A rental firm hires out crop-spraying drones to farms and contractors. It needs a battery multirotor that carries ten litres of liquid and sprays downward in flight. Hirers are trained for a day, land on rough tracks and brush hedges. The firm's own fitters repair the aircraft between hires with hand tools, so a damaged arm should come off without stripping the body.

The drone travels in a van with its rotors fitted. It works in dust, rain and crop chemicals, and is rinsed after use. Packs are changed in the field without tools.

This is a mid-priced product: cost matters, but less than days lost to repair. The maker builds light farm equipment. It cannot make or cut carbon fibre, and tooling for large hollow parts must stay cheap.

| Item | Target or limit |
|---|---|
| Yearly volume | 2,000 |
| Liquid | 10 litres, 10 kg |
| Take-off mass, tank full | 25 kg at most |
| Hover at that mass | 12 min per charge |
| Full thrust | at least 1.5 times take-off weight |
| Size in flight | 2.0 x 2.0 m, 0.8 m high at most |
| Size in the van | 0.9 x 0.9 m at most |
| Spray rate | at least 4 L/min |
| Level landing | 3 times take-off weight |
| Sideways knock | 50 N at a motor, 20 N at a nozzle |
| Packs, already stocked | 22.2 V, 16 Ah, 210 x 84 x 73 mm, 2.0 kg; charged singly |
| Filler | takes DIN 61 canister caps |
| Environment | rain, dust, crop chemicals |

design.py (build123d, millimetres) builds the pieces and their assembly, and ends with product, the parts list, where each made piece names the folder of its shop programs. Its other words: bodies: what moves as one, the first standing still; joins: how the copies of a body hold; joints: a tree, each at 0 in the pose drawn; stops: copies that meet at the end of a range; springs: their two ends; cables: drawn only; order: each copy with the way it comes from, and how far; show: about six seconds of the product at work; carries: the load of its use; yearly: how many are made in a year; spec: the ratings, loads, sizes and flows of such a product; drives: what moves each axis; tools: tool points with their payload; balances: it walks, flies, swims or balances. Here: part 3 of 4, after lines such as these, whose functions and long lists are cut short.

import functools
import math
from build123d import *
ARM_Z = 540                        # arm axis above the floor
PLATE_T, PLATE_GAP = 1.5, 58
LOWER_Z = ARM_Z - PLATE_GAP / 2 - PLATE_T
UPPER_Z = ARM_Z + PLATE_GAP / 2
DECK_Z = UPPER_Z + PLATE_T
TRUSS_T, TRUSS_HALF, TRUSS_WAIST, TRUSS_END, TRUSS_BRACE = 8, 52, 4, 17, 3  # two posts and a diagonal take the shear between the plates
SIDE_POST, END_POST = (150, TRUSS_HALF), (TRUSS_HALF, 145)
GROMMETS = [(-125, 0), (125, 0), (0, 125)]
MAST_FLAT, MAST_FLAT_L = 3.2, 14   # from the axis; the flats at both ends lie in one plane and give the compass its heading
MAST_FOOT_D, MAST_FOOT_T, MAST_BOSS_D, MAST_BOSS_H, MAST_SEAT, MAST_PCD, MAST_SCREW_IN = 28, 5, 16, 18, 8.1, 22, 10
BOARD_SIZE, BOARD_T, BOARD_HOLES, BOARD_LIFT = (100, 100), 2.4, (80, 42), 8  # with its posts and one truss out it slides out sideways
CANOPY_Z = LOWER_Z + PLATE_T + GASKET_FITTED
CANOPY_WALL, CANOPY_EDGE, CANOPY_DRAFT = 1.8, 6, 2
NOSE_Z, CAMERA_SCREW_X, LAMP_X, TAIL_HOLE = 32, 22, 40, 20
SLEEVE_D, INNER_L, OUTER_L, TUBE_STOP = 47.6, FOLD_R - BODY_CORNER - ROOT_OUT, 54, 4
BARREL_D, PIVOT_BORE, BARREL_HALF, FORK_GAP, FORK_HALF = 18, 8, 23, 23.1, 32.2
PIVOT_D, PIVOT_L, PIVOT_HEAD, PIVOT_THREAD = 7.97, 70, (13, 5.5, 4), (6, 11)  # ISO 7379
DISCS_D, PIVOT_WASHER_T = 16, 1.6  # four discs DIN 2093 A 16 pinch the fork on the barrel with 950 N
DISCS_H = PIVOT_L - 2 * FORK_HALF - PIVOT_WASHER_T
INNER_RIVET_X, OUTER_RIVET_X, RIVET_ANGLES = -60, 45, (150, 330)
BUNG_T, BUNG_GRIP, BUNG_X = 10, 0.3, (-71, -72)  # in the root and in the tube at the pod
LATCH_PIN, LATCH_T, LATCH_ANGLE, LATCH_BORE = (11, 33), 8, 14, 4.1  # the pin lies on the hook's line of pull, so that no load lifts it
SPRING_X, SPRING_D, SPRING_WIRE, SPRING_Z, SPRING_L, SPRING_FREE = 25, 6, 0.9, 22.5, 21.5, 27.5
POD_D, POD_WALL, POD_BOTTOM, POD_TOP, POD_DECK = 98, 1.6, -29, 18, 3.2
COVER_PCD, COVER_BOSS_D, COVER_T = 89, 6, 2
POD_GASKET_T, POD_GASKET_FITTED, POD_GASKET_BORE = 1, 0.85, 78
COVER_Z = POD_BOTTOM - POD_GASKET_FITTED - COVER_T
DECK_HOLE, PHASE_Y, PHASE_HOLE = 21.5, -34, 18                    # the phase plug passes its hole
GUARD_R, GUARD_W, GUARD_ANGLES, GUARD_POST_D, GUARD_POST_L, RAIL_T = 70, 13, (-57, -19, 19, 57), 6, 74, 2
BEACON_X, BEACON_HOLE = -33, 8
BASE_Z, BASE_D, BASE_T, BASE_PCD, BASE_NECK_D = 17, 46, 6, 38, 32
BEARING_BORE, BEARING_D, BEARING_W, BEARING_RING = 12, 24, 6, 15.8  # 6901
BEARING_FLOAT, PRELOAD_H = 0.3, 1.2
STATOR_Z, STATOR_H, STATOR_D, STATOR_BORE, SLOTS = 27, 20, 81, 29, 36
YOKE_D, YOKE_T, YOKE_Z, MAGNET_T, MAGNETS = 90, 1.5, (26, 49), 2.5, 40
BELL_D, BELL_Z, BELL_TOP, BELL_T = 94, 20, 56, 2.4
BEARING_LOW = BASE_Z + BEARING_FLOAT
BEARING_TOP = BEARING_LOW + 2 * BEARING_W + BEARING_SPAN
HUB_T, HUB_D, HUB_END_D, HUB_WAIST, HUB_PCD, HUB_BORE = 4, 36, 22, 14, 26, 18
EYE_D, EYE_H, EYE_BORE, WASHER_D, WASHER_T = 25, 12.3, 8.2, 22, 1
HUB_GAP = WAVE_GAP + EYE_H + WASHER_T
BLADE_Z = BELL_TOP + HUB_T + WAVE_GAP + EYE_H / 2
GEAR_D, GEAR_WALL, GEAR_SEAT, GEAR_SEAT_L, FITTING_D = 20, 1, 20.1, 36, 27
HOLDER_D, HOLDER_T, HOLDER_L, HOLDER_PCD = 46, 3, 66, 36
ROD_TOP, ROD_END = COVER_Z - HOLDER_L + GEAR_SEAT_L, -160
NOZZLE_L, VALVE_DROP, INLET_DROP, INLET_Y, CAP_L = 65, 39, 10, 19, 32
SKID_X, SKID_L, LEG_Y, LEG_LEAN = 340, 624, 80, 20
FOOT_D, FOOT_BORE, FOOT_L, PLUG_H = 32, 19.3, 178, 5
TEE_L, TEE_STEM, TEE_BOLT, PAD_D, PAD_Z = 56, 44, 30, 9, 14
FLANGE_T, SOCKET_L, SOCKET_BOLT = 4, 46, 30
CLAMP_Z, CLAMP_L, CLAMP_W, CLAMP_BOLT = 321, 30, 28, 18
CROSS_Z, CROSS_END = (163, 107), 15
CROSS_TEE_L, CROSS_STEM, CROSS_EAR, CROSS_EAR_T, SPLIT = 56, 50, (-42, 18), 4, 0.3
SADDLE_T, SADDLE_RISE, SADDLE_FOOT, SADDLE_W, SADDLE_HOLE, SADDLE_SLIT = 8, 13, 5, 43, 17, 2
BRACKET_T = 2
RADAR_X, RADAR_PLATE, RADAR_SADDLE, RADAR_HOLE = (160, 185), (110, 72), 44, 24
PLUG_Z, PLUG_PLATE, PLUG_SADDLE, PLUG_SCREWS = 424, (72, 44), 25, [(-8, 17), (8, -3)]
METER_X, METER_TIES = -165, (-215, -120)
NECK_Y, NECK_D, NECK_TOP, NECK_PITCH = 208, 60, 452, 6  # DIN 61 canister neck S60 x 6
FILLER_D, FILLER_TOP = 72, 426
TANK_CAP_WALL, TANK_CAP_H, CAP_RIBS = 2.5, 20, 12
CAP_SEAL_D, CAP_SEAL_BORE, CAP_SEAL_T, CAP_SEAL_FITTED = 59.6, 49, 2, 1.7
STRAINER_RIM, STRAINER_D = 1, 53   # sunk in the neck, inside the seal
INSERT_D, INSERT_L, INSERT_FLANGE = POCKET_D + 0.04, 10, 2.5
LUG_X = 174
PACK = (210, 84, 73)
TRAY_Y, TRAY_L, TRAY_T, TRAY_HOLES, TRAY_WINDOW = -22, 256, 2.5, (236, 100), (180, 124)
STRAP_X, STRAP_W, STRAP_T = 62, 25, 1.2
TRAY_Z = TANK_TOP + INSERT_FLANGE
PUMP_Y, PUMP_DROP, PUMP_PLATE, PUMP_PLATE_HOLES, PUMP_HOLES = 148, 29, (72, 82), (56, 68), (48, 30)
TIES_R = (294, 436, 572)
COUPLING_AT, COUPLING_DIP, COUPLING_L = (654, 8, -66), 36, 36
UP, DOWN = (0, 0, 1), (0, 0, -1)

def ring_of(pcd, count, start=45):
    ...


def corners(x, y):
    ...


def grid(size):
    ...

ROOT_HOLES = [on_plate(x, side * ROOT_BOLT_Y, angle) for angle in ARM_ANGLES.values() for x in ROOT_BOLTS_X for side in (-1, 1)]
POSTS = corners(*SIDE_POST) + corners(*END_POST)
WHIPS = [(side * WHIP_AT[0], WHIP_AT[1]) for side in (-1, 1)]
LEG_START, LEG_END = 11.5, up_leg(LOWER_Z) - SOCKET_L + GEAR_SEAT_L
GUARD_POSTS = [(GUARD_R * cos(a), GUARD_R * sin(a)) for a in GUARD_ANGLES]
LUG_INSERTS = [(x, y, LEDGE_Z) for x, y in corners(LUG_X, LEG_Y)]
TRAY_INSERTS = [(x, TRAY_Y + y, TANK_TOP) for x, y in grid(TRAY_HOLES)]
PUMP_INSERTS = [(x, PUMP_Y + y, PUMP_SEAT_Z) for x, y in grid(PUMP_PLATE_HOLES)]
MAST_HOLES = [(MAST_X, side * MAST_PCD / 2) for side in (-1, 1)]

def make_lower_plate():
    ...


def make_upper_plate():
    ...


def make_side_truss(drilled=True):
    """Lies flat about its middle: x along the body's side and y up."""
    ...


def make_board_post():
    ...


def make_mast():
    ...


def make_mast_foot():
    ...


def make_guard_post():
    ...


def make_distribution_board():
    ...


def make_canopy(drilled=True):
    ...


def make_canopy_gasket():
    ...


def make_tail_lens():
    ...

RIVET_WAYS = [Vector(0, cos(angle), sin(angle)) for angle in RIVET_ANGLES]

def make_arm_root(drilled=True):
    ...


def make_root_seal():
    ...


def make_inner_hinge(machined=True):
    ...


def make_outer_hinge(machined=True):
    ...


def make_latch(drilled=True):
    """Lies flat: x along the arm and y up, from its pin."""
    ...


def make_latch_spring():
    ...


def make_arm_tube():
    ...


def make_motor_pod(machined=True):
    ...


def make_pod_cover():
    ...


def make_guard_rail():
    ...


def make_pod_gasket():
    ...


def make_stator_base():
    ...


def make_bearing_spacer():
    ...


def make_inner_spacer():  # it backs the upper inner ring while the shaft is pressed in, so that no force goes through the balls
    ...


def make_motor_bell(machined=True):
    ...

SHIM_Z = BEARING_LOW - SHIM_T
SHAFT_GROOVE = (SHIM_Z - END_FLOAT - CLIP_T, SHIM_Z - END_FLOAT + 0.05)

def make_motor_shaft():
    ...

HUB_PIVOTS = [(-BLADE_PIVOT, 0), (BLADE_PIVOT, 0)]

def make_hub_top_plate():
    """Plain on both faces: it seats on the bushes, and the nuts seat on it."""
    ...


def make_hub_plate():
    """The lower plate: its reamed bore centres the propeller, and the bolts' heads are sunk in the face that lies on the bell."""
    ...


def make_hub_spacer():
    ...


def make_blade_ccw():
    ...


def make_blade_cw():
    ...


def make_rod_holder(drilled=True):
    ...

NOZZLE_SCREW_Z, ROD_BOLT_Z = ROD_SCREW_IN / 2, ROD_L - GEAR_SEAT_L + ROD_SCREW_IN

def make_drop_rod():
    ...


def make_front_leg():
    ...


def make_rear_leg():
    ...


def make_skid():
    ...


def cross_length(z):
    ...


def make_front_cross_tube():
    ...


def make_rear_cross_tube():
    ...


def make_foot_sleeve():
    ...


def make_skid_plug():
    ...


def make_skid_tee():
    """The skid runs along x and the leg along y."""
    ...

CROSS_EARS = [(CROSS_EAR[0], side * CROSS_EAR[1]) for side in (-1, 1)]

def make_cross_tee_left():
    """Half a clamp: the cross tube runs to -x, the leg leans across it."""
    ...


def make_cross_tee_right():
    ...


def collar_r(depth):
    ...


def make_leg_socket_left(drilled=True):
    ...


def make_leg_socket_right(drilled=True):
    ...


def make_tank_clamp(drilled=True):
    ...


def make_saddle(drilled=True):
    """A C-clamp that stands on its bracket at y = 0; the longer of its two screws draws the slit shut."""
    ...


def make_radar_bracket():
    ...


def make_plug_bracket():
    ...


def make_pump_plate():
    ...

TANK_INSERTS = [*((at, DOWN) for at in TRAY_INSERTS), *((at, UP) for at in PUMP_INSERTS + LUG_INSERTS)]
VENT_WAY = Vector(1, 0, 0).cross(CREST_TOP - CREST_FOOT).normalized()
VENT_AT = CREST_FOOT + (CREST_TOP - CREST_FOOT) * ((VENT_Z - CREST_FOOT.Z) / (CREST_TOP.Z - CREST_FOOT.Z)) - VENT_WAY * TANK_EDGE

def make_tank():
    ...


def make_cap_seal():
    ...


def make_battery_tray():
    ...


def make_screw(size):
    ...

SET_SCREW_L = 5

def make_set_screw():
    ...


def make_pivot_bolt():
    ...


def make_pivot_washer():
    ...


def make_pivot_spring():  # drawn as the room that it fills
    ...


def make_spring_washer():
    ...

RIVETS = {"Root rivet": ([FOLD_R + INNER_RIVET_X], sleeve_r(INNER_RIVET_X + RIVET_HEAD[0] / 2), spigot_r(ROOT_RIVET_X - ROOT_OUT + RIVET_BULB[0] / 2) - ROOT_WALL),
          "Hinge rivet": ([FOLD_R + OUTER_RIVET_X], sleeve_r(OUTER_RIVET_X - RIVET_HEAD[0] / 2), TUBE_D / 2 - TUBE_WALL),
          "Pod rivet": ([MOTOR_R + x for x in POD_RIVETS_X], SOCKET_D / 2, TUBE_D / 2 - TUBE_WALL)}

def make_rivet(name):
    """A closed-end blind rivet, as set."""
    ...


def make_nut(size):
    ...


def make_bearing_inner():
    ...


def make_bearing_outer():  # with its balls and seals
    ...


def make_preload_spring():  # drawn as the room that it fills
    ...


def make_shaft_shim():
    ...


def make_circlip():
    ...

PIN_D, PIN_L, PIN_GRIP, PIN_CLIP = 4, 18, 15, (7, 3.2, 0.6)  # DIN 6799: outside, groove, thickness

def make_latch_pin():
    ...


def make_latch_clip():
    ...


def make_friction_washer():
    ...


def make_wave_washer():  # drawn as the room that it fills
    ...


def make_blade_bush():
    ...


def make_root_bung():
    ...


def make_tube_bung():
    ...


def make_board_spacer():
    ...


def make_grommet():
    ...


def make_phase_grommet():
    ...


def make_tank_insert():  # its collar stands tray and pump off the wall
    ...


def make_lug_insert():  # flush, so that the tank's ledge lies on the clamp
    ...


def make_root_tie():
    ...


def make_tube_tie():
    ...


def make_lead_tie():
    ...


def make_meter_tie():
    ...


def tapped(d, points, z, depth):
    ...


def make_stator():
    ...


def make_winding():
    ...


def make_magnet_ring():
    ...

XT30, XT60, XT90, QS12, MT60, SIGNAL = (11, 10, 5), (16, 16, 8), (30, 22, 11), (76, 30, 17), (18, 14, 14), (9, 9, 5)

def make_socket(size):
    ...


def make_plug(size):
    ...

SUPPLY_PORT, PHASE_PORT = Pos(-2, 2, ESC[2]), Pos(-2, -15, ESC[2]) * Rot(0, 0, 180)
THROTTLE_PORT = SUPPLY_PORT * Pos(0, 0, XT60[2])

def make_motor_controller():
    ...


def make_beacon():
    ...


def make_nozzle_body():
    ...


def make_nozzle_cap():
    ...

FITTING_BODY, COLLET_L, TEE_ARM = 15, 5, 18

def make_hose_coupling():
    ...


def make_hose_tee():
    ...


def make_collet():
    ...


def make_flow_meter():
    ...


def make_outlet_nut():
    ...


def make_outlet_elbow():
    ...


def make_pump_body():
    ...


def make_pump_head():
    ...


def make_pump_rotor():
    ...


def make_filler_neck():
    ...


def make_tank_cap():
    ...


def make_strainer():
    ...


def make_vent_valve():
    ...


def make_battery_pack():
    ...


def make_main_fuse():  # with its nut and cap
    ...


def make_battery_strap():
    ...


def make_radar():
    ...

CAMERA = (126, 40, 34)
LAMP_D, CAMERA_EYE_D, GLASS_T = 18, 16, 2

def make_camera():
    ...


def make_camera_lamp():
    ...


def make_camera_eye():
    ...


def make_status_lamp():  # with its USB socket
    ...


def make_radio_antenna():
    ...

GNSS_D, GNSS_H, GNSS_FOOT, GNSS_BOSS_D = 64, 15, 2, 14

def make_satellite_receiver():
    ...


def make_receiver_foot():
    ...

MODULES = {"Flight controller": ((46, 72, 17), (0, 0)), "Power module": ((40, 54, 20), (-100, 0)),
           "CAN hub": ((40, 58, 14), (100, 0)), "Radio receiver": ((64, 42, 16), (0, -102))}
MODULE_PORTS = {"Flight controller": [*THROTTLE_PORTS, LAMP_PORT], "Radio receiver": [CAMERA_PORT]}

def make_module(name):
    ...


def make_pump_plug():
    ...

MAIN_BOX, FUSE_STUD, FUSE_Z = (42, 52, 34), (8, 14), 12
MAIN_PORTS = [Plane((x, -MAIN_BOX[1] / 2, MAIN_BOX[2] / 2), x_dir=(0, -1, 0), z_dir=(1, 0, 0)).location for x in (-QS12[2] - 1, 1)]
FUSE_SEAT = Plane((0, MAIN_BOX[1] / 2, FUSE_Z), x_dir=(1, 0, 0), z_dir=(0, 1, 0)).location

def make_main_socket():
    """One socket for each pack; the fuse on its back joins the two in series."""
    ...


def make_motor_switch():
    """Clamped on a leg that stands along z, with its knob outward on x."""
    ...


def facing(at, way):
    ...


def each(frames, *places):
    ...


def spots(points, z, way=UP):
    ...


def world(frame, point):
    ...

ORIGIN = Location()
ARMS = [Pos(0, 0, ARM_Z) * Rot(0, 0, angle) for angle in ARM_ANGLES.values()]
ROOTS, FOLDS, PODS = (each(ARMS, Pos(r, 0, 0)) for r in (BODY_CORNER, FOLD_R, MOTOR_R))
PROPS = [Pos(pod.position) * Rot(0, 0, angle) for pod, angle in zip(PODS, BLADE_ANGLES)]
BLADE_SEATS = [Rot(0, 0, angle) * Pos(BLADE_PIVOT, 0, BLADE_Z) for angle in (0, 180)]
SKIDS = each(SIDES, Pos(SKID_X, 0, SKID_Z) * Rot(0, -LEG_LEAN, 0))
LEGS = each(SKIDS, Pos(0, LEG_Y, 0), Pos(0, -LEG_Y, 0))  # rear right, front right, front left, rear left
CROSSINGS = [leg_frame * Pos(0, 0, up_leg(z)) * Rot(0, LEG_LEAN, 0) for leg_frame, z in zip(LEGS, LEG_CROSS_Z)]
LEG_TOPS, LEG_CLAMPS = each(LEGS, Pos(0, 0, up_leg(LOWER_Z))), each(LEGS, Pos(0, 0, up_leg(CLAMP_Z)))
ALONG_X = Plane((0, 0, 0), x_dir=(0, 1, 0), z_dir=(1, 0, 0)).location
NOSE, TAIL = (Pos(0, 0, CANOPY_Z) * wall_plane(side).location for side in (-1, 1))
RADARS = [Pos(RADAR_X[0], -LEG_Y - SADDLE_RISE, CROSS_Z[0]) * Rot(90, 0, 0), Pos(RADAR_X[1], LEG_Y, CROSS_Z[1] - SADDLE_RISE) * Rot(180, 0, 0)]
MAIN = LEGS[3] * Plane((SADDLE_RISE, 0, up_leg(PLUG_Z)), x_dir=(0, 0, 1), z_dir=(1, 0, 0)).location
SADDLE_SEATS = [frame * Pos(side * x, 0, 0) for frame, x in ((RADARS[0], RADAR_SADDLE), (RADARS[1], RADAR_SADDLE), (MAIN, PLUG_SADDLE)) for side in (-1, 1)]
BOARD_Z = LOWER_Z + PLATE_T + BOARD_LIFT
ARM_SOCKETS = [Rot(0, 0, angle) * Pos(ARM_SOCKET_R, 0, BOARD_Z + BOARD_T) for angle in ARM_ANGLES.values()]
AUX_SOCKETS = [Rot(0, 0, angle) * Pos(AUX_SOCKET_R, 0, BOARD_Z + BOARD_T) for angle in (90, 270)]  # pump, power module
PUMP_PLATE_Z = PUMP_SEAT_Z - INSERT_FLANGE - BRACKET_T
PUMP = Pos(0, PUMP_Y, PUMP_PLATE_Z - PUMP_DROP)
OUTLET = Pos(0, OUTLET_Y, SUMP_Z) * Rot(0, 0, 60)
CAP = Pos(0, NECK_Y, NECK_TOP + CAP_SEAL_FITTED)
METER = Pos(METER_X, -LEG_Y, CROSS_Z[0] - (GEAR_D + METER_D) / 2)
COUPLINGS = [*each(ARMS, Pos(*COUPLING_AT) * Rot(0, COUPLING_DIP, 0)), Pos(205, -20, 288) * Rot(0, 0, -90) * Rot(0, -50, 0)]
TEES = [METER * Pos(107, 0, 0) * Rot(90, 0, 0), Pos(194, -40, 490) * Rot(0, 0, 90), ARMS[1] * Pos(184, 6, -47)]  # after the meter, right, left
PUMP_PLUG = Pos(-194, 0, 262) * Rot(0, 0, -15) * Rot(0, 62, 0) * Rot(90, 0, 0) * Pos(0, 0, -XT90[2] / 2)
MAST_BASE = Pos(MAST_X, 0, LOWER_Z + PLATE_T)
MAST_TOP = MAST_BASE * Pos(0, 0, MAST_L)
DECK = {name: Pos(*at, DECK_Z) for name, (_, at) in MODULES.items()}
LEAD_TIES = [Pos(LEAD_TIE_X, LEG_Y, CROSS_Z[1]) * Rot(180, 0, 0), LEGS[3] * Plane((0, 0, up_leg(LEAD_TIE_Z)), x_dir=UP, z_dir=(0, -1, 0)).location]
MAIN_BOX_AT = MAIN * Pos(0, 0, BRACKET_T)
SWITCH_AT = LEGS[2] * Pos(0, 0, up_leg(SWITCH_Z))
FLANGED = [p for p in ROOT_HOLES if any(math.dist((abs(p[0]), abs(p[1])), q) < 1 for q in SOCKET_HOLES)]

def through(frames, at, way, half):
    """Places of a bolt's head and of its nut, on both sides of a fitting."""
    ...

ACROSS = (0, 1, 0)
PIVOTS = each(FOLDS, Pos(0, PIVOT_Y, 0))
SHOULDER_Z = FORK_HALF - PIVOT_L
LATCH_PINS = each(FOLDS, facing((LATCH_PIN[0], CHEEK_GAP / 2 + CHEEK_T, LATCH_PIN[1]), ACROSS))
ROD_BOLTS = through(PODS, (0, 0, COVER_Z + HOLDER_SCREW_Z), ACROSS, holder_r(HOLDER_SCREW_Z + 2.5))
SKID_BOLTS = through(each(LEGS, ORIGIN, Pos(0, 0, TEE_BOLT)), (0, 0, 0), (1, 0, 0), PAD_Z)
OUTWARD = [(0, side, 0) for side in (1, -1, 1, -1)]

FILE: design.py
SOCKET_BOLTS, CLAMP_BOLTS, CROSS_BOLTS = (
    [[through([frame], at, way, half)[end][0] for frame, way in zip(frames, OUTWARD)] for end in (0, 1)]
    for frames, at, half in ((LEG_TOPS, (0, 0, -SOCKET_BOLT), collar_r(SOCKET_BOLT - 3)), (LEG_CLAMPS, (0, 0, CLAMP_BOLT), collar_r(CLAMP_BOLT - 3)), (CROSSINGS, (0, 0, 0), PAD_Z)))
EAR_BOLTS = [[through([frame], (x, 0, z), way, SPLIT + CROSS_EAR_T)[end][0] for frame, way in zip(CROSSINGS, OUTWARD) for x, z in CROSS_EARS] for end in (0, 1)]
GUARD_Z, PACK_Z = COVER_Z + COVER_T, TRAY_Z + TRAY_T + PACK[2] / 2
CONTROLLERS = each(PODS, Pos(0, 0, GUARD_Z))
PACK_YS = [TRAY_Y + side * (PACK[1] + 1) / 2 for side in (-1, 1)]

PLACES = {
    "Lower plate": [Pos(0, 0, LOWER_Z)], "Upper plate": [Pos(0, 0, UPPER_Z)],
    "Side truss": [Rot(0, 0, angle) * Pos(r - TRUSS_T / 2, 0, ARM_Z) * ALONG_X for angle, r in zip(range(0, 360, 90), (SIDE_POST[0], END_POST[1]) * 2)],
    "Post screw": spots(POSTS[4:], LOWER_Z, DOWN) + spots(POSTS[4:], DECK_Z), "Socket screw": spots(POSTS[:4], LOWER_Z - FLANGE_T, DOWN),
    "Root bolt": spots([p for p in ROOT_HOLES if p not in FLANGED], LOWER_Z, DOWN), "Long root bolt": spots(FLANGED, LOWER_Z - FLANGE_T, DOWN), "Root nut": spots(ROOT_HOLES, DECK_Z),
    "Grommet": spots(GROMMETS, LOWER_Z), "Canopy gasket": [Pos(0, 0, LOWER_Z + PLATE_T)], "Canopy": [Pos(0, 0, CANOPY_Z)], "Canopy screw": spots(POSTS[:4], DECK_Z + CANOPY_WALL),
    "Camera": [NOSE], "Camera lamp": each([NOSE], *(Pos(x, 0, CAMERA[2] - GLASS_T - 1) for x in (-LAMP_X, LAMP_X))), "Camera eye": [NOSE * Pos(0, 0, CAMERA[2] - GLASS_T - 1)],
    "Camera screw": each([NOSE], *spots([(-CAMERA_SCREW_X, 0), (CAMERA_SCREW_X, 0)], -CANOPY_WALL, DOWN)), "Tail lens": [TAIL], "Status lamp": [TAIL],
    "Distribution board": [Pos(0, 0, BOARD_Z)], "Board spacer": spots(grid(BOARD_HOLES), LOWER_Z + PLATE_T), "Board bolt": spots(grid(BOARD_HOLES), LOWER_Z, DOWN),
    "Board post": spots(grid(BOARD_HOLES), BOARD_Z + BOARD_T), "Deck screw": spots(grid(BOARD_HOLES), DECK_Z),
    "Arm socket": ARM_SOCKETS, "Arm plug": ARM_SOCKETS, "Accessory socket": AUX_SOCKETS, "Accessory plug": AUX_SOCKETS,
    **{name: [at] for name, at in DECK.items()}, "Signal plug": [DECK[name] * port for name, ports in MODULE_PORTS.items() for port in ports],
    "Radio antenna": spots(WHIPS, LOWER_Z), "Antenna nut": spots(WHIPS, LOWER_Z + PLATE_T),
    "Mast": [MAST_BASE], "Mast foot": [MAST_BASE], "Mast screw": spots(MAST_HOLES, LOWER_Z, DOWN),
    "Mast set screw": [end * facing((MAST_FLAT + SET_SCREW_L, 0, z), (1, 0, 0)) for end, z in ((MAST_BASE, MAST_SCREW_IN), (MAST_TOP, -MAST_SCREW_IN))],
    "Receiver foot": [MAST_TOP], "Satellite receiver": [MAST_TOP],

    "Arm root": ROOTS, "Root seal": each(ROOTS, ALONG_X), "Inner hinge": FOLDS, "Outer hinge": FOLDS,
    **{name: each(ARMS, *(facing(Vector(r, 0, 0) + way * outside, way) for r in radii for way in RIVET_WAYS)) for name, (radii, outside, _) in RIVETS.items()},
    "Pivot bolt": each(PIVOTS, Pos(0, 0, FORK_HALF)), "Pivot washer": each(PIVOTS, facing((0, 0, -FORK_HALF), DOWN)), "Pivot spring": each(PIVOTS, facing((0, 0, SHOULDER_Z + DISCS_H), DOWN)),
    "Spring washer": each(PIVOTS, facing((0, 0, SHOULDER_Z), DOWN)), "Pivot nut": each(PIVOTS, facing((0, 0, SHOULDER_Z - PIVOT_WASHER_T), DOWN)),
    "Latch": each(FOLDS, Pos(LATCH_PIN[0], LATCH_T / 2, LATCH_PIN[1]) * Rot(90, 0, 0)), "Latch spring": each(FOLDS, Pos(SPRING_X, 0, SPRING_Z)),
    "Latch pin": LATCH_PINS, "Latch clip": each(LATCH_PINS, Pos(0, 0, -PIN_GRIP - PIN_CLIP[2])), "Arm tube": each(FOLDS, Pos(TUBE_STOP, 0, 0) * Rot(RIVET_ANGLES[0], 0, 0) * Rot(0, 90, 0)),
    "Root bung": each(ROOTS, Pos(BUNG_X[0], 0, 0) * ALONG_X), "Tube bung": each(PODS, Pos(BUNG_X[1], 0, 0) * ALONG_X), "Phase grommet": each(PODS, Pos(0, PHASE_Y, POD_TOP - POD_DECK)),
    "Motor pod": PODS, "Pod gasket": each(PODS, Pos(0, 0, POD_BOTTOM - (POD_GASKET_T + POD_GASKET_FITTED) / 2)),
    "Pod cover": each(PODS, Pos(0, 0, COVER_Z)), "Cover screw": each(PODS, *spots(ring_of(COVER_PCD, 4), COVER_Z, DOWN)),
    "Motor controller": CONTROLLERS, "Supply plug": each(CONTROLLERS, SUPPLY_PORT), "Phase plug": each(CONTROLLERS, PHASE_PORT), "Throttle plug": each(CONTROLLERS, THROTTLE_PORT),
    "Position light": each(PODS, Pos(BEACON_X, 0, COVER_Z)),
    "Guard post": each(PODS, *spots(GUARD_POSTS, GUARD_Z)), "Guard rail": each(PODS, Pos(0, 0, GUARD_Z + GUARD_POST_L)),
    "Guard screw": each(PODS, *spots(GUARD_POSTS, COVER_Z, DOWN), *spots(GUARD_POSTS, GUARD_Z + GUARD_POST_L + RAIL_T)),
    "Stator base": each(PODS, Pos(0, 0, BASE_Z)), "Base screw": each(PODS, *spots(ring_of(BASE_PCD, 4), POD_TOP - POD_DECK, DOWN)),
    "Stator": each(PODS, Pos(0, 0, STATOR_Z)), "Winding": each(PODS, Pos(0, 0, STATOR_Z)),
    "Bearing spacer": each(PODS, Pos(0, 0, BEARING_LOW + BEARING_W + PRELOAD_H)), "Preload spring": each(PODS, Pos(0, 0, BEARING_LOW + BEARING_W)), "Inner spacer": each(PODS, Pos(0, 0, BEARING_LOW + BEARING_W)),
    "Bearing outer ring": each(PODS, Pos(0, 0, BEARING_TOP - BEARING_W), Pos(0, 0, BEARING_LOW)), "Bearing inner ring": each(PODS, Pos(0, 0, BEARING_TOP - BEARING_W), Pos(0, 0, BEARING_LOW)),
    "Motor bell": PROPS, "Magnet ring": each(PROPS, Pos(0, 0, YOKE_Z[0])), "Motor shaft": PROPS, "Shaft shim": each(PROPS, Pos(0, 0, SHIM_Z)), "Circlip": each(PROPS, Pos(0, 0, SHAFT_GROOVE[0])),
    "Hub plate": each(PROPS, Pos(0, 0, BELL_TOP)), "Hub top plate": each(PROPS, Pos(0, 0, BELL_TOP + HUB_T + HUB_GAP)), "Hub spacer": each(PROPS, Pos(0, 0, BELL_TOP + HUB_T)),
    "Hub screw": each(PROPS, *spots(ring_of(HUB_PCD, 4), BELL_TOP + 2 * HUB_T + HUB_GAP)),
    "Blade bolt": each(PROPS, *spots(HUB_PIVOTS[::-1], BELL_TOP + 0.05, DOWN)), "Blade nut": each(PROPS, *spots(HUB_PIVOTS[::-1], BELL_TOP + 2 * HUB_T + HUB_GAP)),
    "Blade bush": each(PROPS, *spots(HUB_PIVOTS[::-1], BELL_TOP + HUB_T)), "Wave washer": each(PROPS, *spots(HUB_PIVOTS[::-1], BLADE_Z - EYE_H / 2, DOWN)),
    "Friction washer": each(PROPS, *spots(HUB_PIVOTS[::-1], BLADE_Z + EYE_H / 2)),
    "Blade CW": each(PROPS[0::2], *BLADE_SEATS), "Blade CCW": each(PROPS[1::2], *BLADE_SEATS),
    "Rod holder": each(PODS, Pos(0, 0, COVER_Z)), "Holder screw": each(PODS, *spots(ring_of(HOLDER_PCD, 4), COVER_Z - HOLDER_T, DOWN)),
    "Drop rod": each(PODS, Pos(0, 0, ROD_END)), "Nozzle body": each(PODS, Pos(0, 0, ROD_END)), "Nozzle cap": each(PODS, Pos(0, 0, ROD_END - NOZZLE_L)),
    "Rod bolt": ROD_BOLTS[0], "Rod nut": ROD_BOLTS[1], "Rod screw": each(PODS, facing((-GEAR_D / 2, 0, ROD_END + NOZZLE_SCREW_Z), (-1, 0, 0))),
    "Root tie": each(ARMS, Pos(TIES_R[0], 0, 0)), "Tube tie": each(ARMS, *(Pos(r, 0, 0) for r in TIES_R[1:])),
    "Hose coupling": COUPLINGS, "Coupling collet": each(COUPLINGS, *(facing((side * COUPLING_L / 2, 0, 0), (side, 0, 0)) for side in (-1, 1))),
    "Hose tee": TEES, "Tee collet": each(TEES, *(facing(Vector(way) * TEE_ARM, way) for way in ((-1, 0, 0), (1, 0, 0), DOWN))),

    "Skid": each(SKIDS, Plane((0, -SKID_L / 2, 0), x_dir=UP, z_dir=ACROSS).location), "Skid tee": each(LEGS, ALONG_X), "Skid bolt": SKID_BOLTS[0], "Skid nut": SKID_BOLTS[1],
    "Foot sleeve": each(SKIDS, *(facing((0, side * (SKID_L / 2 - FOOT_L), 0), (0, side, 0)) for side in (1, -1))),
    "Skid plug": each(SKIDS, *(facing((0, side * SKID_L / 2, 0), (0, side, 0)) for side in (1, -1))),
    "Front leg": each(LEGS[1:3], Pos(0, 0, LEG_START)), "Rear leg": each(LEGS[0::3], Pos(0, 0, LEG_START)),
    "Leg socket A": LEG_TOPS[0::2], "Leg socket B": LEG_TOPS[1::2], "Leg bolt": SOCKET_BOLTS[0], "Leg nut": SOCKET_BOLTS[1],
    "Tank clamp": LEG_CLAMPS, "Clamp bolt": CLAMP_BOLTS[0], "Clamp nut": CLAMP_BOLTS[1],
    "Cross tee A": each(CROSSINGS, Rot(90, 0, 0)), "Cross tee B": each(CROSSINGS, Rot(-90, 0, 0)), "Tee bolt": CROSS_BOLTS[0], "Tee nut": CROSS_BOLTS[1], "Ear bolt": EAR_BOLTS[0], "Ear nut": EAR_BOLTS[1],
    "Front cross tube": [Pos(-cross_length(CROSS_Z[0]) / 2, -LEG_Y, CROSS_Z[0]) * ALONG_X], "Rear cross tube": [Pos(-cross_length(CROSS_Z[1]) / 2, LEG_Y, CROSS_Z[1]) * ALONG_X],
    "Radar bracket": RADARS, "Obstacle radar": [RADARS[0] * Pos(0, 0, BRACKET_T)], "Height radar": [RADARS[1] * Pos(0, 0, BRACKET_T)],
    "Bracket screw": each(RADARS, *spots(corners(RADAR_HOLE, RADAR_HOLE), 0, DOWN)) + each([MAIN], *spots(PLUG_SCREWS, 0, DOWN)),
    "Saddle": each(SADDLE_SEATS, Plane((SADDLE_T / 2, 0, 0), x_dir=ACROSS, z_dir=(-1, 0, 0)).location),
    "Saddle screw": each(SADDLE_SEATS, Pos(0, -SADDLE_HOLE, BRACKET_T)), "Pinch screw": each(SADDLE_SEATS, Pos(0, SADDLE_HOLE, BRACKET_T)),
    "Plug bracket": [MAIN], "Main socket": [MAIN_BOX_AT], "Battery plug": each([MAIN_BOX_AT], *MAIN_PORTS), "Main fuse": [MAIN_BOX_AT * FUSE_SEAT], "Pump plug": [PUMP_PLUG], "Motor switch": [SWITCH_AT],
    "Flow meter": [METER], "Meter tie": [Pos(x, -LEG_Y, CROSS_Z[0]) for x in METER_TIES], "Lead tie": LEAD_TIES,

    "Tank": [ORIGIN], "Tank insert": [facing(Vector(at) - Vector(way) * INSERT_FLANGE, -Vector(way)) for at, way in TANK_INSERTS[:-len(LUG_INSERTS)]], "Lug insert": [facing(at, DOWN) for at in LUG_INSERTS],
    "Lug screw": spots(corners(LUG_X, LEG_Y), CLAMP_Z, DOWN), "Battery tray": [Pos(0, TRAY_Y, TRAY_Z)], "Tray screw": spots([p[:2] for p in TRAY_INSERTS], TRAY_Z + TRAY_T),
    "Battery pack": [Pos(0, y, TRAY_Z + TRAY_T) for y in PACK_YS],
    "Battery strap": [Pos(x, TRAY_Y, TRAY_Z + (PACK[2] + TRAY_T) / 2) for x in (-STRAP_X, STRAP_X)],
    "Pump plate": [Pos(0, PUMP_Y, PUMP_PLATE_Z)], "Pump plate screw": spots([p[:2] for p in PUMP_INSERTS], PUMP_PLATE_Z, DOWN),
    "Pump body": [PUMP], "Pump head": [PUMP], "Pump rotor": [PUMP], "Pump screw": each([PUMP], *spots(grid(PUMP_HOLES), PUMP_DROP + BRACKET_T)),
    "Outlet nut": [OUTLET], "Outlet elbow": [OUTLET], "Filler neck": [Pos(0, NECK_Y, FILLER_TOP)], "Strainer": [Pos(0, NECK_Y, NECK_TOP - STRAINER_RIM)],
    "Tank cap": [CAP], "Cap seal": [CAP * Pos(0, 0, -CAP_SEAL_T)], "Vent valve": [facing(VENT_AT, -VENT_WAY)],
}

# Screws that go into tapped metal are set with thread locker; the nuts on bolts have nylon inserts.
SCREWS = {"Post screw": "ISO7380 M4x10", "Socket screw": "ISO4762 M4x14", "Root bolt": "ISO4762 M4x70", "Long root bolt": "ISO4762 M4x75", "Canopy screw": "ISO7380 M4x12",
          "Camera screw": "ISO7380 M3x8", "Board bolt": "ISO7380 M3x20", "Deck screw": "ISO7380 M3x8",
          "Mast screw": "ISO7380 M3x8", "Cover screw": "ISO7380 M3x10", "Guard screw": "ISO7380 M3x10", "Base screw": "ISO7380 M4x8",
          "Hub screw": "ISO4762 M3x30", "Blade bolt": "ISO10642 M5x30", "Holder screw": "ISO7380 M3x12", "Rod bolt": "ISO7380 M3x35", "Rod screw": "TAPPING 2.9x9.5", "Skid bolt": "ISO7380 M4x35",
          "Leg bolt": "ISO7380 M4x35", "Clamp bolt": "ISO7380 M4x35", "Tee bolt": "ISO7380 M4x35", "Ear bolt": "ISO7380 M3x14", "Bracket screw": "ISO7380 M3x8",
          "Saddle screw": "ISO7380 M3x8", "Pinch screw": "ISO7380 M3x20", "Lug screw": "ISO7380 M5x12", "Tray screw": "ISO7380 M5x12", "Pump plate screw": "ISO7380 M5x12", "Pump screw": "ISO7380 M4x10"}
LOCKNUTS = {"Root nut": "ISO10511 M4", "Antenna nut": "ISO4035 M6x0.75", "Pivot nut": "ISO10511 M6",
            "Rod nut": "ISO10511 M3", "Blade nut": "ISO10511 M5", "Skid nut": "ISO10511 M4", "Leg nut": "ISO10511 M4",
            "Clamp nut": "ISO10511 M4", "Tee nut": "ISO10511 M4", "Ear nut": "ISO10511 M3"}

def copies(name, piece=None):
    piece = piece or (make_screw(SCREWS[name]) if name in SCREWS else make_nut(LOCKNUTS[name]))
    return [place * piece for place in PLACES[name]]


if __name__ == "__main__":
    assembly = Compound(children=[
        *copies("Lower plate", make_lower_plate()),  # Lower plate
        *copies("Upper plate", make_upper_plate()),  # Upper plate
        *copies("Side truss", make_side_truss()),  # Side truss
        *copies("Post screw"),  # Post screw
        *copies("Socket screw"),  # Socket screw
        *copies("Root bolt"),  # Root bolt
        *copies("Long root bolt"),  # Long root bolt
        *copies("Root nut"),  # Root nut
        *copies("Grommet", make_grommet()),  # Grommet
        *copies("Canopy gasket", make_canopy_gasket()),  # Canopy gasket
        *copies("Canopy", make_canopy()),  # Canopy
        *copies("Canopy screw"),  # Canopy screw
        *copies("Camera", make_camera()),  # Camera
        *copies("Camera lamp", make_camera_lamp()),  # Camera lamp
        *copies("Camera eye", make_camera_eye()),  # Camera eye
        *copies("Camera screw"),  # Camera screw
        *copies("Tail lens", make_tail_lens()),  # Tail lens
        *copies("Status lamp", make_status_lamp()),  # Status lamp
        *copies("Distribution board", make_distribution_board()),  # Distribution board
        *copies("Board spacer", make_board_spacer()),  # Board spacer
        *copies("Board bolt"),  # Board bolt
        *copies("Board post", make_board_post()),  # Board post
        *copies("Deck screw"),  # Deck screw
        *copies("Arm socket", make_socket(XT60)),  # Arm socket
        *copies("Arm plug", make_plug(XT60)),  # Arm plug
        *copies("Accessory socket", make_socket(XT30)),  # Accessory socket
        *copies("Accessory plug", make_plug(XT30)),  # Accessory plug
        *copies("Flight controller", make_module("Flight controller")),  # Flight controller
        *copies("Power module", make_module("Power module")),  # Power module
        *copies("CAN hub", make_module("CAN hub")),  # CAN hub
        *copies("Radio receiver", make_module("Radio receiver")),  # Radio receiver
        *copies("Signal plug", make_plug(SIGNAL)),  # Signal plug
        *copies("Radio antenna", make_radio_antenna()),  # Radio antenna
        *copies("Antenna nut"),  # Antenna nut
        *copies("Mast", make_mast()),  # Mast
        *copies("Mast foot", make_mast_foot()),  # Mast foot
        *copies("Mast screw"),  # Mast screw
        *copies("Mast set screw", make_set_screw()),  # Mast set screw
        *copies("Receiver foot", make_receiver_foot()),  # Receiver foot
        *copies("Satellite receiver", make_satellite_receiver()),  # Satellite receiver
        *copies("Arm root", make_arm_root()),  # Arm root
        *copies("Root seal", make_root_seal()),  # Root seal
        *copies("Inner hinge", make_inner_hinge()),  # Inner hinge
        *copies("Root rivet", make_rivet("Root rivet")),  # Root rivet
        *copies("Pivot bolt", make_pivot_bolt()),  # Pivot bolt
        *copies("Pivot washer", make_pivot_washer()),  # Pivot washer
        *copies("Pivot spring", make_pivot_spring()),  # Pivot spring
        *copies("Spring washer", make_spring_washer()),  # Spring washer
        *copies("Pivot nut"),  # Pivot nut
        *copies("Outer hinge", make_outer_hinge()),  # Outer hinge
        *copies("Hinge rivet", make_rivet("Hinge rivet")),  # Hinge rivet
        *copies("Latch", make_latch()),  # Latch
        *copies("Latch spring", make_latch_spring()),  # Latch spring
        *copies("Latch pin", make_latch_pin()),  # Latch pin
        *copies("Latch clip", make_latch_clip()),  # Latch clip
        *copies("Arm tube", make_arm_tube()),  # Arm tube
        *copies("Root bung", make_root_bung()),  # Root bung
        *copies("Tube bung", make_tube_bung()),  # Tube bung
        *copies("Phase grommet", make_phase_grommet()),  # Phase grommet
        *copies("Motor pod", make_motor_pod()),  # Motor pod
        *copies("Pod rivet", make_rivet("Pod rivet")),  # Pod rivet
        *copies("Pod gasket", make_pod_gasket()),  # Pod gasket
        *copies("Pod cover", make_pod_cover()),  # Pod cover
        *copies("Cover screw"),  # Cover screw
        *copies("Motor controller", make_motor_controller()),  # Motor controller
        *copies("Supply plug", make_plug(XT60)),  # Supply plug
        *copies("Phase plug", make_plug(MT60)),  # Phase plug
        *copies("Throttle plug", make_plug(SIGNAL)),  # Throttle plug
        *copies("Position light", make_beacon()),  # Position light
        *copies("Guard post", make_guard_post()),  # Guard post
        *copies("Guard rail", make_guard_rail()),  # Guard rail
        *copies("Guard screw"),  # Guard screw
        *copies("Stator base", make_stator_base()),  # Stator base
        *copies("Base screw"),  # Base screw
        *copies("Stator", make_stator()),  # Stator
        *copies("Winding", make_winding()),  # Winding
        *copies("Bearing spacer", make_bearing_spacer()),  # Bearing spacer
        *copies("Inner spacer", make_inner_spacer()),  # Inner spacer
        *copies("Preload spring", make_preload_spring()),  # Preload spring
        *copies("Bearing outer ring", make_bearing_outer()),  # Bearing outer ring
        *copies("Bearing inner ring", make_bearing_inner()),  # Bearing inner ring
        *copies("Motor bell", make_motor_bell()),  # Motor bell
        *copies("Magnet ring", make_magnet_ring()),  # Magnet ring
        *copies("Motor shaft", make_motor_shaft()),  # Motor shaft
        *copies("Shaft shim", make_shaft_shim()),  # Shaft shim
        *copies("Circlip", make_circlip()),  # Circlip
        *copies("Hub plate", make_hub_plate()),  # Hub plate
        *copies("Hub top plate", make_hub_top_plate()),  # Hub top plate
        *copies("Hub spacer", make_hub_spacer()),  # Hub spacer
        *copies("Hub screw"),  # Hub screw
        *copies("Blade bolt"),  # Blade bolt
        *copies("Blade nut"),  # Blade nut
        *copies("Blade bush", make_blade_bush()),  # Blade bush
        *copies("Wave washer", make_wave_washer()),  # Wave washer
        *copies("Friction washer", make_friction_washer()),  # Friction washer
        *copies("Blade CW", make_blade_cw()),  # Blade CW
        *copies("Blade CCW", make_blade_ccw()),  # Blade CCW
        *copies("Rod holder", make_rod_holder()),  # Rod holder
        *copies("Holder screw"),  # Holder screw
        *copies("Drop rod", make_drop_rod()),  # Drop rod
        *copies("Nozzle body", make_nozzle_body()),  # Nozzle body
        *copies("Nozzle cap", make_nozzle_cap()),  # Nozzle cap
        *copies("Rod bolt"),  # Rod bolt
        *copies("Rod nut"),  # Rod nut
        *copies("Rod screw"),  # Rod screw
        *copies("Root tie", make_root_tie()),  # Root tie
        *copies("Tube tie", make_tube_tie()),  # Tube tie
        *copies("Hose coupling", make_hose_coupling()),  # Hose coupling
        *copies("Coupling collet", make_collet()),  # Coupling collet
        *copies("Hose tee", make_hose_tee()),  # Hose tee
        *copies("Tee collet", make_collet()),  # Tee collet
        *copies("Skid", make_skid()),  # Skid
        *copies("Skid tee", make_skid_tee()),  # Skid tee
        *copies("Skid bolt"),  # Skid bolt
        *copies("Skid nut"),  # Skid nut
        *copies("Foot sleeve", make_foot_sleeve()),  # Foot sleeve
        *copies("Skid plug", make_skid_plug()),  # Skid plug
        *copies("Front leg", make_front_leg()),  # Front leg
        *copies("Rear leg", make_rear_leg()),  # Rear leg
        *copies("Leg socket A", make_leg_socket_left()),  # Leg socket A
        *copies("Leg socket B", make_leg_socket_right()),  # Leg socket B
        *copies("Leg bolt"),  # Leg bolt
        *copies("Leg nut"),  # Leg nut
        *copies("Tank clamp", make_tank_clamp()),  # Tank clamp
        *copies("Clamp bolt"),  # Clamp bolt
        *copies("Clamp nut"),  # Clamp nut
        *copies("Cross tee A", make_cross_tee_left()),  # Cross tee A
        *copies("Cross tee B", make_cross_tee_right()),  # Cross tee B
        *copies("Tee bolt"),  # Tee bolt
        *copies("Tee nut"),  # Tee nut
        *copies("Ear bolt"),  # Ear bolt
        *copies("Ear nut"),  # Ear nut
        *copies("Front cross tube", make_front_cross_tube()),  # Front cross tube
        *copies("Rear cross tube", make_rear_cross_tube()),  # Rear cross tube
        *copies("Radar bracket", make_radar_bracket()),  # Radar bracket
        *copies("Obstacle radar", make_radar()),  # Obstacle radar
        *copies("Height radar", make_radar()),  # Height radar
        *copies("Bracket screw"),  # Bracket screw
        *copies("Saddle", make_saddle()),  # Saddle
        *copies("Saddle screw"),  # Saddle screw
        *copies("Pinch screw"),  # Pinch screw
        *copies("Plug bracket", make_plug_bracket()),  # Plug bracket
        *copies("Main socket", make_main_socket()),  # Main socket
        *copies("Battery plug", make_plug(QS12)),  # Battery plug
        *copies("Pump plug", make_pump_plug()),  # Pump plug
        *copies("Flow meter", make_flow_meter()),  # Flow meter
        *copies("Meter tie", make_meter_tie()),  # Meter tie
        *copies("Lead tie", make_lead_tie()),  # Lead tie
        *copies("Motor switch", make_motor_switch()),  # Motor switch
        *copies("Tank", make_tank()),  # Tank
        *copies("Tank insert", make_tank_insert()),  # Tank insert
        *copies("Lug insert", make_lug_insert()),  # Lug insert
        *copies("Lug screw"),  # Lug screw
        *copies("Battery tray", make_battery_tray()),  # Battery tray
        *copies("Tray screw"),  # Tray screw
        *copies("Battery pack", make_battery_pack()),  # Battery pack
        *copies("Main fuse", make_main_fuse()),  # Main fuse
        *copies("Battery strap", make_battery_strap()),  # Battery strap
        *copies("Pump plate", make_pump_plate()),  # Pump plate
        *copies("Pump plate screw"),  # Pump plate screw
        *copies("Pump body", make_pump_body()),  # Pump body
        *copies("Pump head", make_pump_head()),  # Pump head
        *copies("Pump rotor", make_pump_rotor()),  # Pump rotor
        *copies("Pump screw"),  # Pump screw
        *copies("Outlet nut", make_outlet_nut()),  # Outlet nut
        *copies("Outlet elbow", make_outlet_elbow()),  # Outlet elbow
        *copies("Filler neck", make_filler_neck()),  # Filler neck
        *copies("Strainer", make_strainer()),  # Strainer
        *copies("Tank cap", make_tank_cap()),  # Tank cap
        *copies("Cap seal", make_cap_seal()),  # Cap seal
        *copies("Vent valve", make_vent_valve()),  # Vent valve
    ])


# ---- The product

def named(name, *numbers):
    return [f"{name}-{n}" for n in numbers or range(1, len(PLACES[name]) + 1)]


def share(name, k, groups=4):
    """The copies of a piece that belong to arm, leg or side k."""
    each_has = len(PLACES[name]) // groups
    return named(name)[k * each_has:(k + 1) * each_has]


def one(name, k):
    return f"{name}-{k + 1}"


def made(name, material, finish, **more):
    return {name: {"folder": name.lower().replace(" ", "_"), "material": material, "finish": finish, **more}}


def bought(name, what, finish, material, grams, **more):
    return {name: {"bought": what, "finish": finish, "material": material, "grams": grams, **more}}


NYLON, ALUMINIUM, SHEET, CASTING = "PA6-GF30", "aluminium 6061-T6", "aluminium 5052-H32", "aluminium A380"
PLATE = "aluminium 7075-T6"
LAMINATE = "phenolic laminate"  # the tray insulates the packs
TUBING = ALUMINIUM
BLACK, ANODISED, POWDER = "#2b2b2b plastic", "#303033 anodised", "#262626 paint"
NECK_THREADS = {"d": NECK_D, "pitch": NECK_PITCH}
MOTOR, PUMP_UNIT = "frameless outrunner motor 8120, 100 rpm/V, 44.4 V 2400 W", "brushless motor 44.4 V 60 W with diaphragm pump 5 L/min and speed controller"
NOZZLE, CAMERA_UNIT = "spray nozzle with anti-drip valve, screen and 110 degree fan tip", "sealed FPV camera with two LED lamps 12 V 6 W"
COUPLING, TEE, DRAIN, GNSS = "push-in hose coupling 8 mm", "push-in hose tee 8 mm", "spin-weld tank outlet with elbow and union for 12 mm hose", "GNSS receiver with compass 5 V 0.5 W"
LID, VENT = "canister cap DIN 61", "spin-weld tank vent valve, opens inward at 3 mbar and outward at 12"

PIECES = {
    **made("Lower plate", PLATE, ANODISED), **made("Upper plate", PLATE, ANODISED), **made("Battery tray", LAMINATE, "#1e1e1e plastic"),
    **made("Canopy", "ASA", "white plastic"), **made("Tail lens", "PC", "clear"), **made("Distribution board", "FR4", "green plastic"),
    **made("Canopy gasket", "foam", "black rubber"), **made("Root seal", "rubber EPDM", "black rubber"), **made("Pod gasket", "rubber EPDM", "black rubber"),
    **made("Cap seal", "rubber EPDM", "black rubber"), **made("Foot sleeve", "foam", "#383838 rubber"), **made("Skid plug", "rubber EPDM", "#454545 rubber"),
    **{name: piece for part in ("Arm root", "Inner hinge", "Outer hinge", "Blade CW", "Blade CCW", "Rod holder", "Skid tee", "Cross tee A", "Cross tee B", "Leg socket A", "Leg socket B", "Tank clamp")
       for name, piece in made(part, NYLON, BLACK).items()},
    **{name: piece for part in ("Arm tube", "Drop rod", "Front leg", "Rear leg", "Skid", "Front cross tube", "Rear cross tube") for name, piece in made(part, TUBING, ANODISED).items()},
    **{name: piece for part in ("Radar bracket", "Plug bracket", "Pump plate") for name, piece in made(part, SHEET, ANODISED).items()},
    **{name: piece for part in ("Pod cover", "Guard rail", "Latch", "Saddle", "Hub plate", "Hub top plate", "Hub spacer", "Stator base", "Guard post", "Side truss", "Board post", "Mast foot")
       for name, piece in made(part, ALUMINIUM, ANODISED).items()},
    **made("Mast", ALUMINIUM, "aluminium"), **made("Bearing spacer", ALUMINIUM, "aluminium"), **made("Inner spacer", ALUMINIUM, "aluminium"),
    **made("Motor pod", CASTING, POWDER), **made("Motor bell", CASTING, POWDER), **made("Motor shaft", "stainless steel 420", "stainless steel"),
    **made("Latch spring", "stainless steel 304", "stainless steel"),
    **made("Tank", "HDPE", "#e9e9ee plastic"),
    **{name: {"bought": size, "finish": "stainless steel"} for name, size in {**SCREWS, **LOCKNUTS}.items()},
    "Bearing outer ring": {"bought": "BEARING 6901"}, "Bearing inner ring": {"bought": "BEARING 6901"}, "Circlip": {"bought": "DIN6799 9"},
    "Latch clip": {"bought": "DIN6799 3.2"}, **bought("Wave washer", "wave spring washer 8.4 x 16 x 0.25, free height 1.6, 60 N at 0.7", "stainless steel", "stainless spring steel 301", 0.3, flexible=True),
    "Mast set screw": {"bought": f"ISO4026 M3x{SET_SCREW_L}", "finish": "stainless steel"}, "Pivot washer": {"bought": "ISO7089 M8", "finish": "stainless steel"},
    **bought("Pivot bolt", "shoulder screw ISO 7379 8 x 70, M6", "stainless steel", "stainless steel 304", 35,
             threads=[{"male": True, "d": PIVOT_THREAD[0], "pitch": 1, "from": [0, 0, -PIVOT_L], "to": [0, 0, -PIVOT_L - PIVOT_THREAD[1]]}]),
    **bought("Pivot spring", "four disc springs DIN 2093 A 16 in series, free height 5, 950 N at 4", "stainless steel", "stainless spring steel 301", 4.2),
    **bought("Spring washer", "large washer ISO 7093 6.4 x 18 x 1.6", "stainless steel", "stainless steel 304", 2.8),
    **bought("Shaft shim", "shim washer DIN 988 12 x 18 x 0.5", "stainless steel", "stainless steel 304", 0.55),
    **bought("Preload spring", "bearing preload wave washer 20.8 x 23.7 x 0.25, free height 2.5, 25 N at 1.2", "stainless steel", "stainless spring steel 301", 0.2, flexible=True),
    **{name: piece for part, length, grams in (("Root rivet", 11, 0.9), ("Hinge rivet", 9.5, 0.8), ("Pod rivet", 8, 0.7))
       for name, piece in bought(part, f"closed-end blind rivet ISO 15973 4 x {length}", "aluminium", "aluminium 5052-H32", grams, set=True).items()},
    **bought("Latch pin", "clevis pin 4 x 18 with circlip groove", "stainless steel", "stainless steel 303", 2),
    **bought("Blade bush", "steel spacer 5.1 x 8 x 14", "stainless steel", "stainless steel 303", 3.3),
    **bought("Stator", MOTOR, "steel", "steel", 240), **bought("Winding", MOTOR, "copper", "copper", 130), **bought("Magnet ring", MOTOR, "steel", "steel", 155),
    **bought("Motor controller", "potted FOC speed controller 44.4 V 80 A, with sockets for supply, phases and throttle", "#30343a plastic", "aluminium", 85, threads=tapped(3, ring_of(HOLDER_PCD, 4), 0, 8)),
    **bought("Position light", "snap-in LED position light 5 V 0.5 W", "clear", "PC", 3),
    **bought("Friction washer", "PTFE washer 8.4 x 22 x 1", "#555555 plastic", "PTFE", 0.7), **bought("Board spacer", "nylon spacer 3.2 x 6 x 8", "white plastic", "PA6", 0.2),
    **bought("Grommet", "rubber grommet 22 x 16", "black rubber", "rubber EPDM", 2), **bought("Phase grommet", "split rubber grommet 18 x 10", "black rubber", "rubber EPDM", 1),
    **bought("Root bung", "slit closed-cell foam plug 65 x 10", "#383838 rubber", "foam", 1.5), **bought("Tube bung", "slit closed-cell foam plug 55 x 10", "#383838 rubber", "foam", 1),
    **bought("Nozzle body", NOZZLE, BLACK, "acetal (POM)", 42), **bought("Nozzle cap", NOZZLE, "#12a06c plastic", "acetal (POM)", 9),
    **bought("Hose coupling", COUPLING, BLACK, "acetal (POM)", 6), **bought("Coupling collet", COUPLING, "#3a3fb0 plastic", "acetal (POM)", 0.6),
    **bought("Hose tee", TEE, BLACK, "acetal (POM)", 9), **bought("Tee collet", TEE, "#3a3fb0 plastic", "acetal (POM)", 0.6),
    **{name: piece for part, length in (("Root tie", 250), ("Tube tie", 200), ("Meter tie", 180), ("Lead tie", 160))
       for name, piece in bought(part, f"cable tie 4.8 x {length}", "white plastic", "PA6", 1.2, flexible=True).items()},
    **bought("Flow meter", "turbine flow meter 5 V 0.1 W, unions for 12 and 8 mm hose", BLACK, "PA6", 55),
    **bought("Pump body", PUMP_UNIT, BLACK, "aluminium", 190, threads=tapped(4, grid(PUMP_HOLES), PUMP_DROP, -9)),
    **bought("Pump head", PUMP_UNIT, "#e4e2da plastic", "PA6", 110), **bought("Pump rotor", PUMP_UNIT, BLACK, "steel", 80),
    **bought("Filler neck", "spin-weld tank neck DIN 61", "#e9e9ee plastic", "HDPE", 22, threads=[{"male": True, **NECK_THREADS, "from": [0, 0, NECK_TOP - FILLER_TOP], "to": [0, 0, 6]}]),
    **bought("Tank cap", LID, BLACK, "PP", 19, threads=[{"male": False, **NECK_THREADS, "from": [0, 0, -TANK_CAP_H], "to": [0, 0, -3]}]),
    **bought("Outlet nut", DRAIN, "#cfcdb4 plastic", "HDPE", 20), **bought("Outlet elbow", DRAIN, BLACK, "PP", 9),
    **bought("Strainer", "filler strainer basket 60 mm", "white plastic", "PP", 12), **bought("Vent valve", VENT, "white plastic", "HDPE", 1),
    **bought("Tank insert", "knurled heat-set insert M5 x 10 with collar", "stainless steel", "stainless steel 316", 3, threads=tapped(5, [(0, 0)], 0, -INSERT_L - INSERT_FLANGE)),
    **bought("Lug insert", "knurled heat-set insert M5 x 10", "stainless steel", "stainless steel 316", 1.9, threads=tapped(5, [(0, 0)], 0, -INSERT_L)),
    **bought("Battery pack", "lithium polymer battery 6S 22.2 V 16 Ah 15 C with protection board, thermistor and balance socket", "#23261f plastic", "PC", 2000),
    **bought("Main fuse", "MRBF cube fuse 250 A 58 V with nut and insulating cap", BLACK, "PA6", 25, threads=tapped(FUSE_STUD[0], [(0, 0)], 0, FUSE_STUD[1] + 2)),
    **bought("Battery strap", "hook-and-loop battery strap 25 x 600", "black fabric", "fabric", 14, flexible=True),
    **bought("Main socket", "twin QS12 anti-spark socket 250 A with fuse terminal", "#2c2c32 plastic", "PA6", 70,
             threads=[*tapped(3, PLUG_SCREWS, 0, 7), {"male": True, "d": FUSE_STUD[0], "pitch": 1.25, "from": world(FUSE_SEAT, (0, 0, 0)), "to": world(FUSE_SEAT, (0, 0, FUSE_STUD[1]))}]),
    **bought("Battery plug", "QS12 anti-spark plug 250 A", BLACK, "PA6", 28), **bought("Pump plug", "XT90 plug and socket, in line", "#d9891c plastic", "PA6", 15),
    **bought("Motor switch", "sealed latching handlebar switch with changeover contacts, clamp and liner for 20 mm tube", "#c22a1e plastic", "PA6", 35),
    **bought("Arm socket", "XT60PW board socket 60 A", "#e0a81c plastic", "PA6", 5), **bought("Arm plug", "XT60 plug 60 A", "#e0a81c plastic", "PA6", 4),
    **bought("Supply plug", "XT60 plug 60 A", "#e0a81c plastic", "PA6", 4), **bought("Phase plug", "MT60 three-pole plug 60 A", "#e0a81c plastic", "PA6", 6),
    **{name: piece for part in ("Throttle plug", "Signal plug") for name, piece in bought(part, "latching signal plug JST GH, 4 poles", "white plastic", "PA6", 0.2).items()},
    **bought("Accessory socket", "XT30PW board socket 30 A", "#e0a81c plastic", "PA6", 2), **bought("Accessory plug", "XT30 plug 30 A", "#e0a81c plastic", "PA6", 1),
    **bought("Flight controller", "flight controller with IMU and barometer 5 V 3 W", "#55585e plastic", "aluminium", 87),
    **bought("Power module", "power module 44.4 V to 12 V and 5 V, 30 W", BLACK, "aluminium", 45), **bought("CAN hub", "CAN hub 12 V 0.5 W", BLACK, "ABS", 30),
    **bought("Radio receiver", "radio receiver with video link 12 V 4 W", BLACK, "aluminium", 50),
    **bought("Radio antenna", "2.4 GHz bulkhead whip antenna", BLACK, "ABS", 9, threads=[{"male": True, "d": 6, "pitch": 0.75, "from": [0, 0, 9], "to": [0, 0, 0]}]),
    **bought("Satellite receiver", GNSS, "white plastic", "ABS", 40), **bought("Receiver foot", GNSS, BLACK, "aluminium", 8,
             threads=[{"male": False, "d": 3, "pitch": 0.5, "from": [GNSS_BOSS_D / 2, 0, -MAST_SCREW_IN], "to": [MAST_SEAT / 2, 0, -MAST_SCREW_IN]}]),
    **bought("Camera", CAMERA_UNIT, "#2a2a2e plastic", "ABS", 70, threads=tapped(3, [(-CAMERA_SCREW_X, 0), (CAMERA_SCREW_X, 0)], 0, 8)),
    **bought("Camera lamp", CAMERA_UNIT, "#f1ecd8 plastic", "PC", 1), **bought("Camera eye", CAMERA_UNIT, "#14141c plastic", "glass", 1),
    **bought("Status lamp", "sealed LED status lamp with USB port 5 V 1 W", "#d8d8d8 plastic", "PC", 8),
    **bought("Obstacle radar", "24 GHz obstacle radar 12 V 2 W", "#46464e plastic", "ABS", 90, threads=tapped(3, corners(RADAR_HOLE, RADAR_HOLE), 0, 7)),
    **bought("Height radar", "24 GHz terrain-following radar 12 V 2 W", BLACK, "ABS", 90, threads=tapped(3, corners(RADAR_HOLE, RADAR_HOLE), 0, 7)),
}

ON_ARM = ("Outer hinge", "Hinge rivet", "Latch pin", "Latch clip", "Latch spring", "Arm tube", "Tube bung", "Phase grommet", "Motor pod", "Pod rivet", "Pod gasket", "Pod cover", "Cover screw",
          "Motor controller", "Supply plug", "Phase plug", "Throttle plug", "Position light", "Guard post", "Guard rail", "Guard screw", "Stator base", "Base screw", "Stator", "Winding",
          "Bearing spacer", "Preload spring", "Bearing outer ring", "Rod holder", "Holder screw", "Drop rod", "Nozzle body", "Nozzle cap", "Rod bolt", "Rod nut", "Rod screw", "Tube tie")
ON_ROTOR = ("Motor bell", "Magnet ring", "Motor shaft", "Shaft shim", "Circlip", "Bearing inner ring", "Inner spacer", "Hub plate", "Hub top plate", "Hub spacer", "Hub screw", "Blade bolt", "Blade nut",
            "Blade bush", "Wave washer", "Friction washer")

POD_PLUGS = ("Supply plug", "Phase plug", "Throttle plug")
RIVETED = {"Root rivet": ("Inner hinge", "Arm root"), "Hinge rivet": ("Outer hinge", "Arm tube"), "Pod rivet": ("Motor pod", "Arm tube")}

bodies = {"frame": ["Lower plate-1"], "pump shaft": ["Pump rotor-1"], "cap": ["Tank cap-1", "Cap seal-1"]}
joints = [{"name": "pump", "type": "hinge", "on": "frame", "moves": "pump shaft", "at": world(PUMP, (0, 0, 0)), "axis": [1, 0, 0]},
          {"name": "filler cap", "type": "screw", "on": "frame", "moves": "cap", "at": world(CAP, (0, 0, 0)), "axis": [0, 0, 1], "pitch": NECK_PITCH, "range": [0, 3 * 360], "comes_out": True}]
drives = [{"joint": "pump", "by": ["Pump body-1", "Pump rotor-1"], "rated": 0.15, "peak": 0.3, "speed": 21600}]
stops, springs, cables, blades = [], [], [], []
joins = [["Tail lens-1", "Canopy-1", "glue"], ["Status lamp-1", "Canopy-1", "snap"], ["Canopy gasket-1", "Lower plate-1", "glue"],
         *[[one(name, 0), "Upper plate-1", "glue"] for name in MODULES],  # on foam tape
         *[[socket, "Distribution board-1", "solder"] for socket in named("Arm socket") + named("Accessory socket")],
         *[[plug, plug.replace("plug", "socket"), "press"] for plug in named("Arm plug") + named("Accessory plug")],  # plugs are held by their sprung contacts
         *[[plug, "Main socket-1", "press"] for plug in named("Battery plug")],
         *[[plug, one(name, 0), "press"] for plug, name in zip(named("Signal plug"), (name for name, ports in MODULE_PORTS.items() for _ in ports))],
         *[[nut, "Tank-1", "press"] for nut in named("Tank insert") + named("Lug insert")],
         ["Outlet nut-1", "Tank-1", "weld"], ["Filler neck-1", "Tank-1", "weld"], ["Vent valve-1", "Tank-1", "weld"],  # spin-welded
         *[[one(name, k), one("Skid", k // 2), "press"] for name in ("Foot sleeve", "Skid plug") for k in range(4)],
         *[[saddle, ("Front cross tube-1", "Rear cross tube-1", "Rear leg-2")[k // 2], "clamp"] for k, saddle in enumerate(named("Saddle"))],
         *[[band, held, "tie"] for band in named("Meter tie") for held in ("Flow meter-1", "Front cross tube-1")],
         ["Lead tie-1", "Rear cross tube-1", "tie"], ["Lead tie-2", "Rear leg-2", "tie"], ["Motor switch-1", "Front leg-2", "clamp"],
         *[[strap, held, "tie"] for strap in named("Battery strap") for held in ("Battery tray-1", *named("Battery pack"))]]
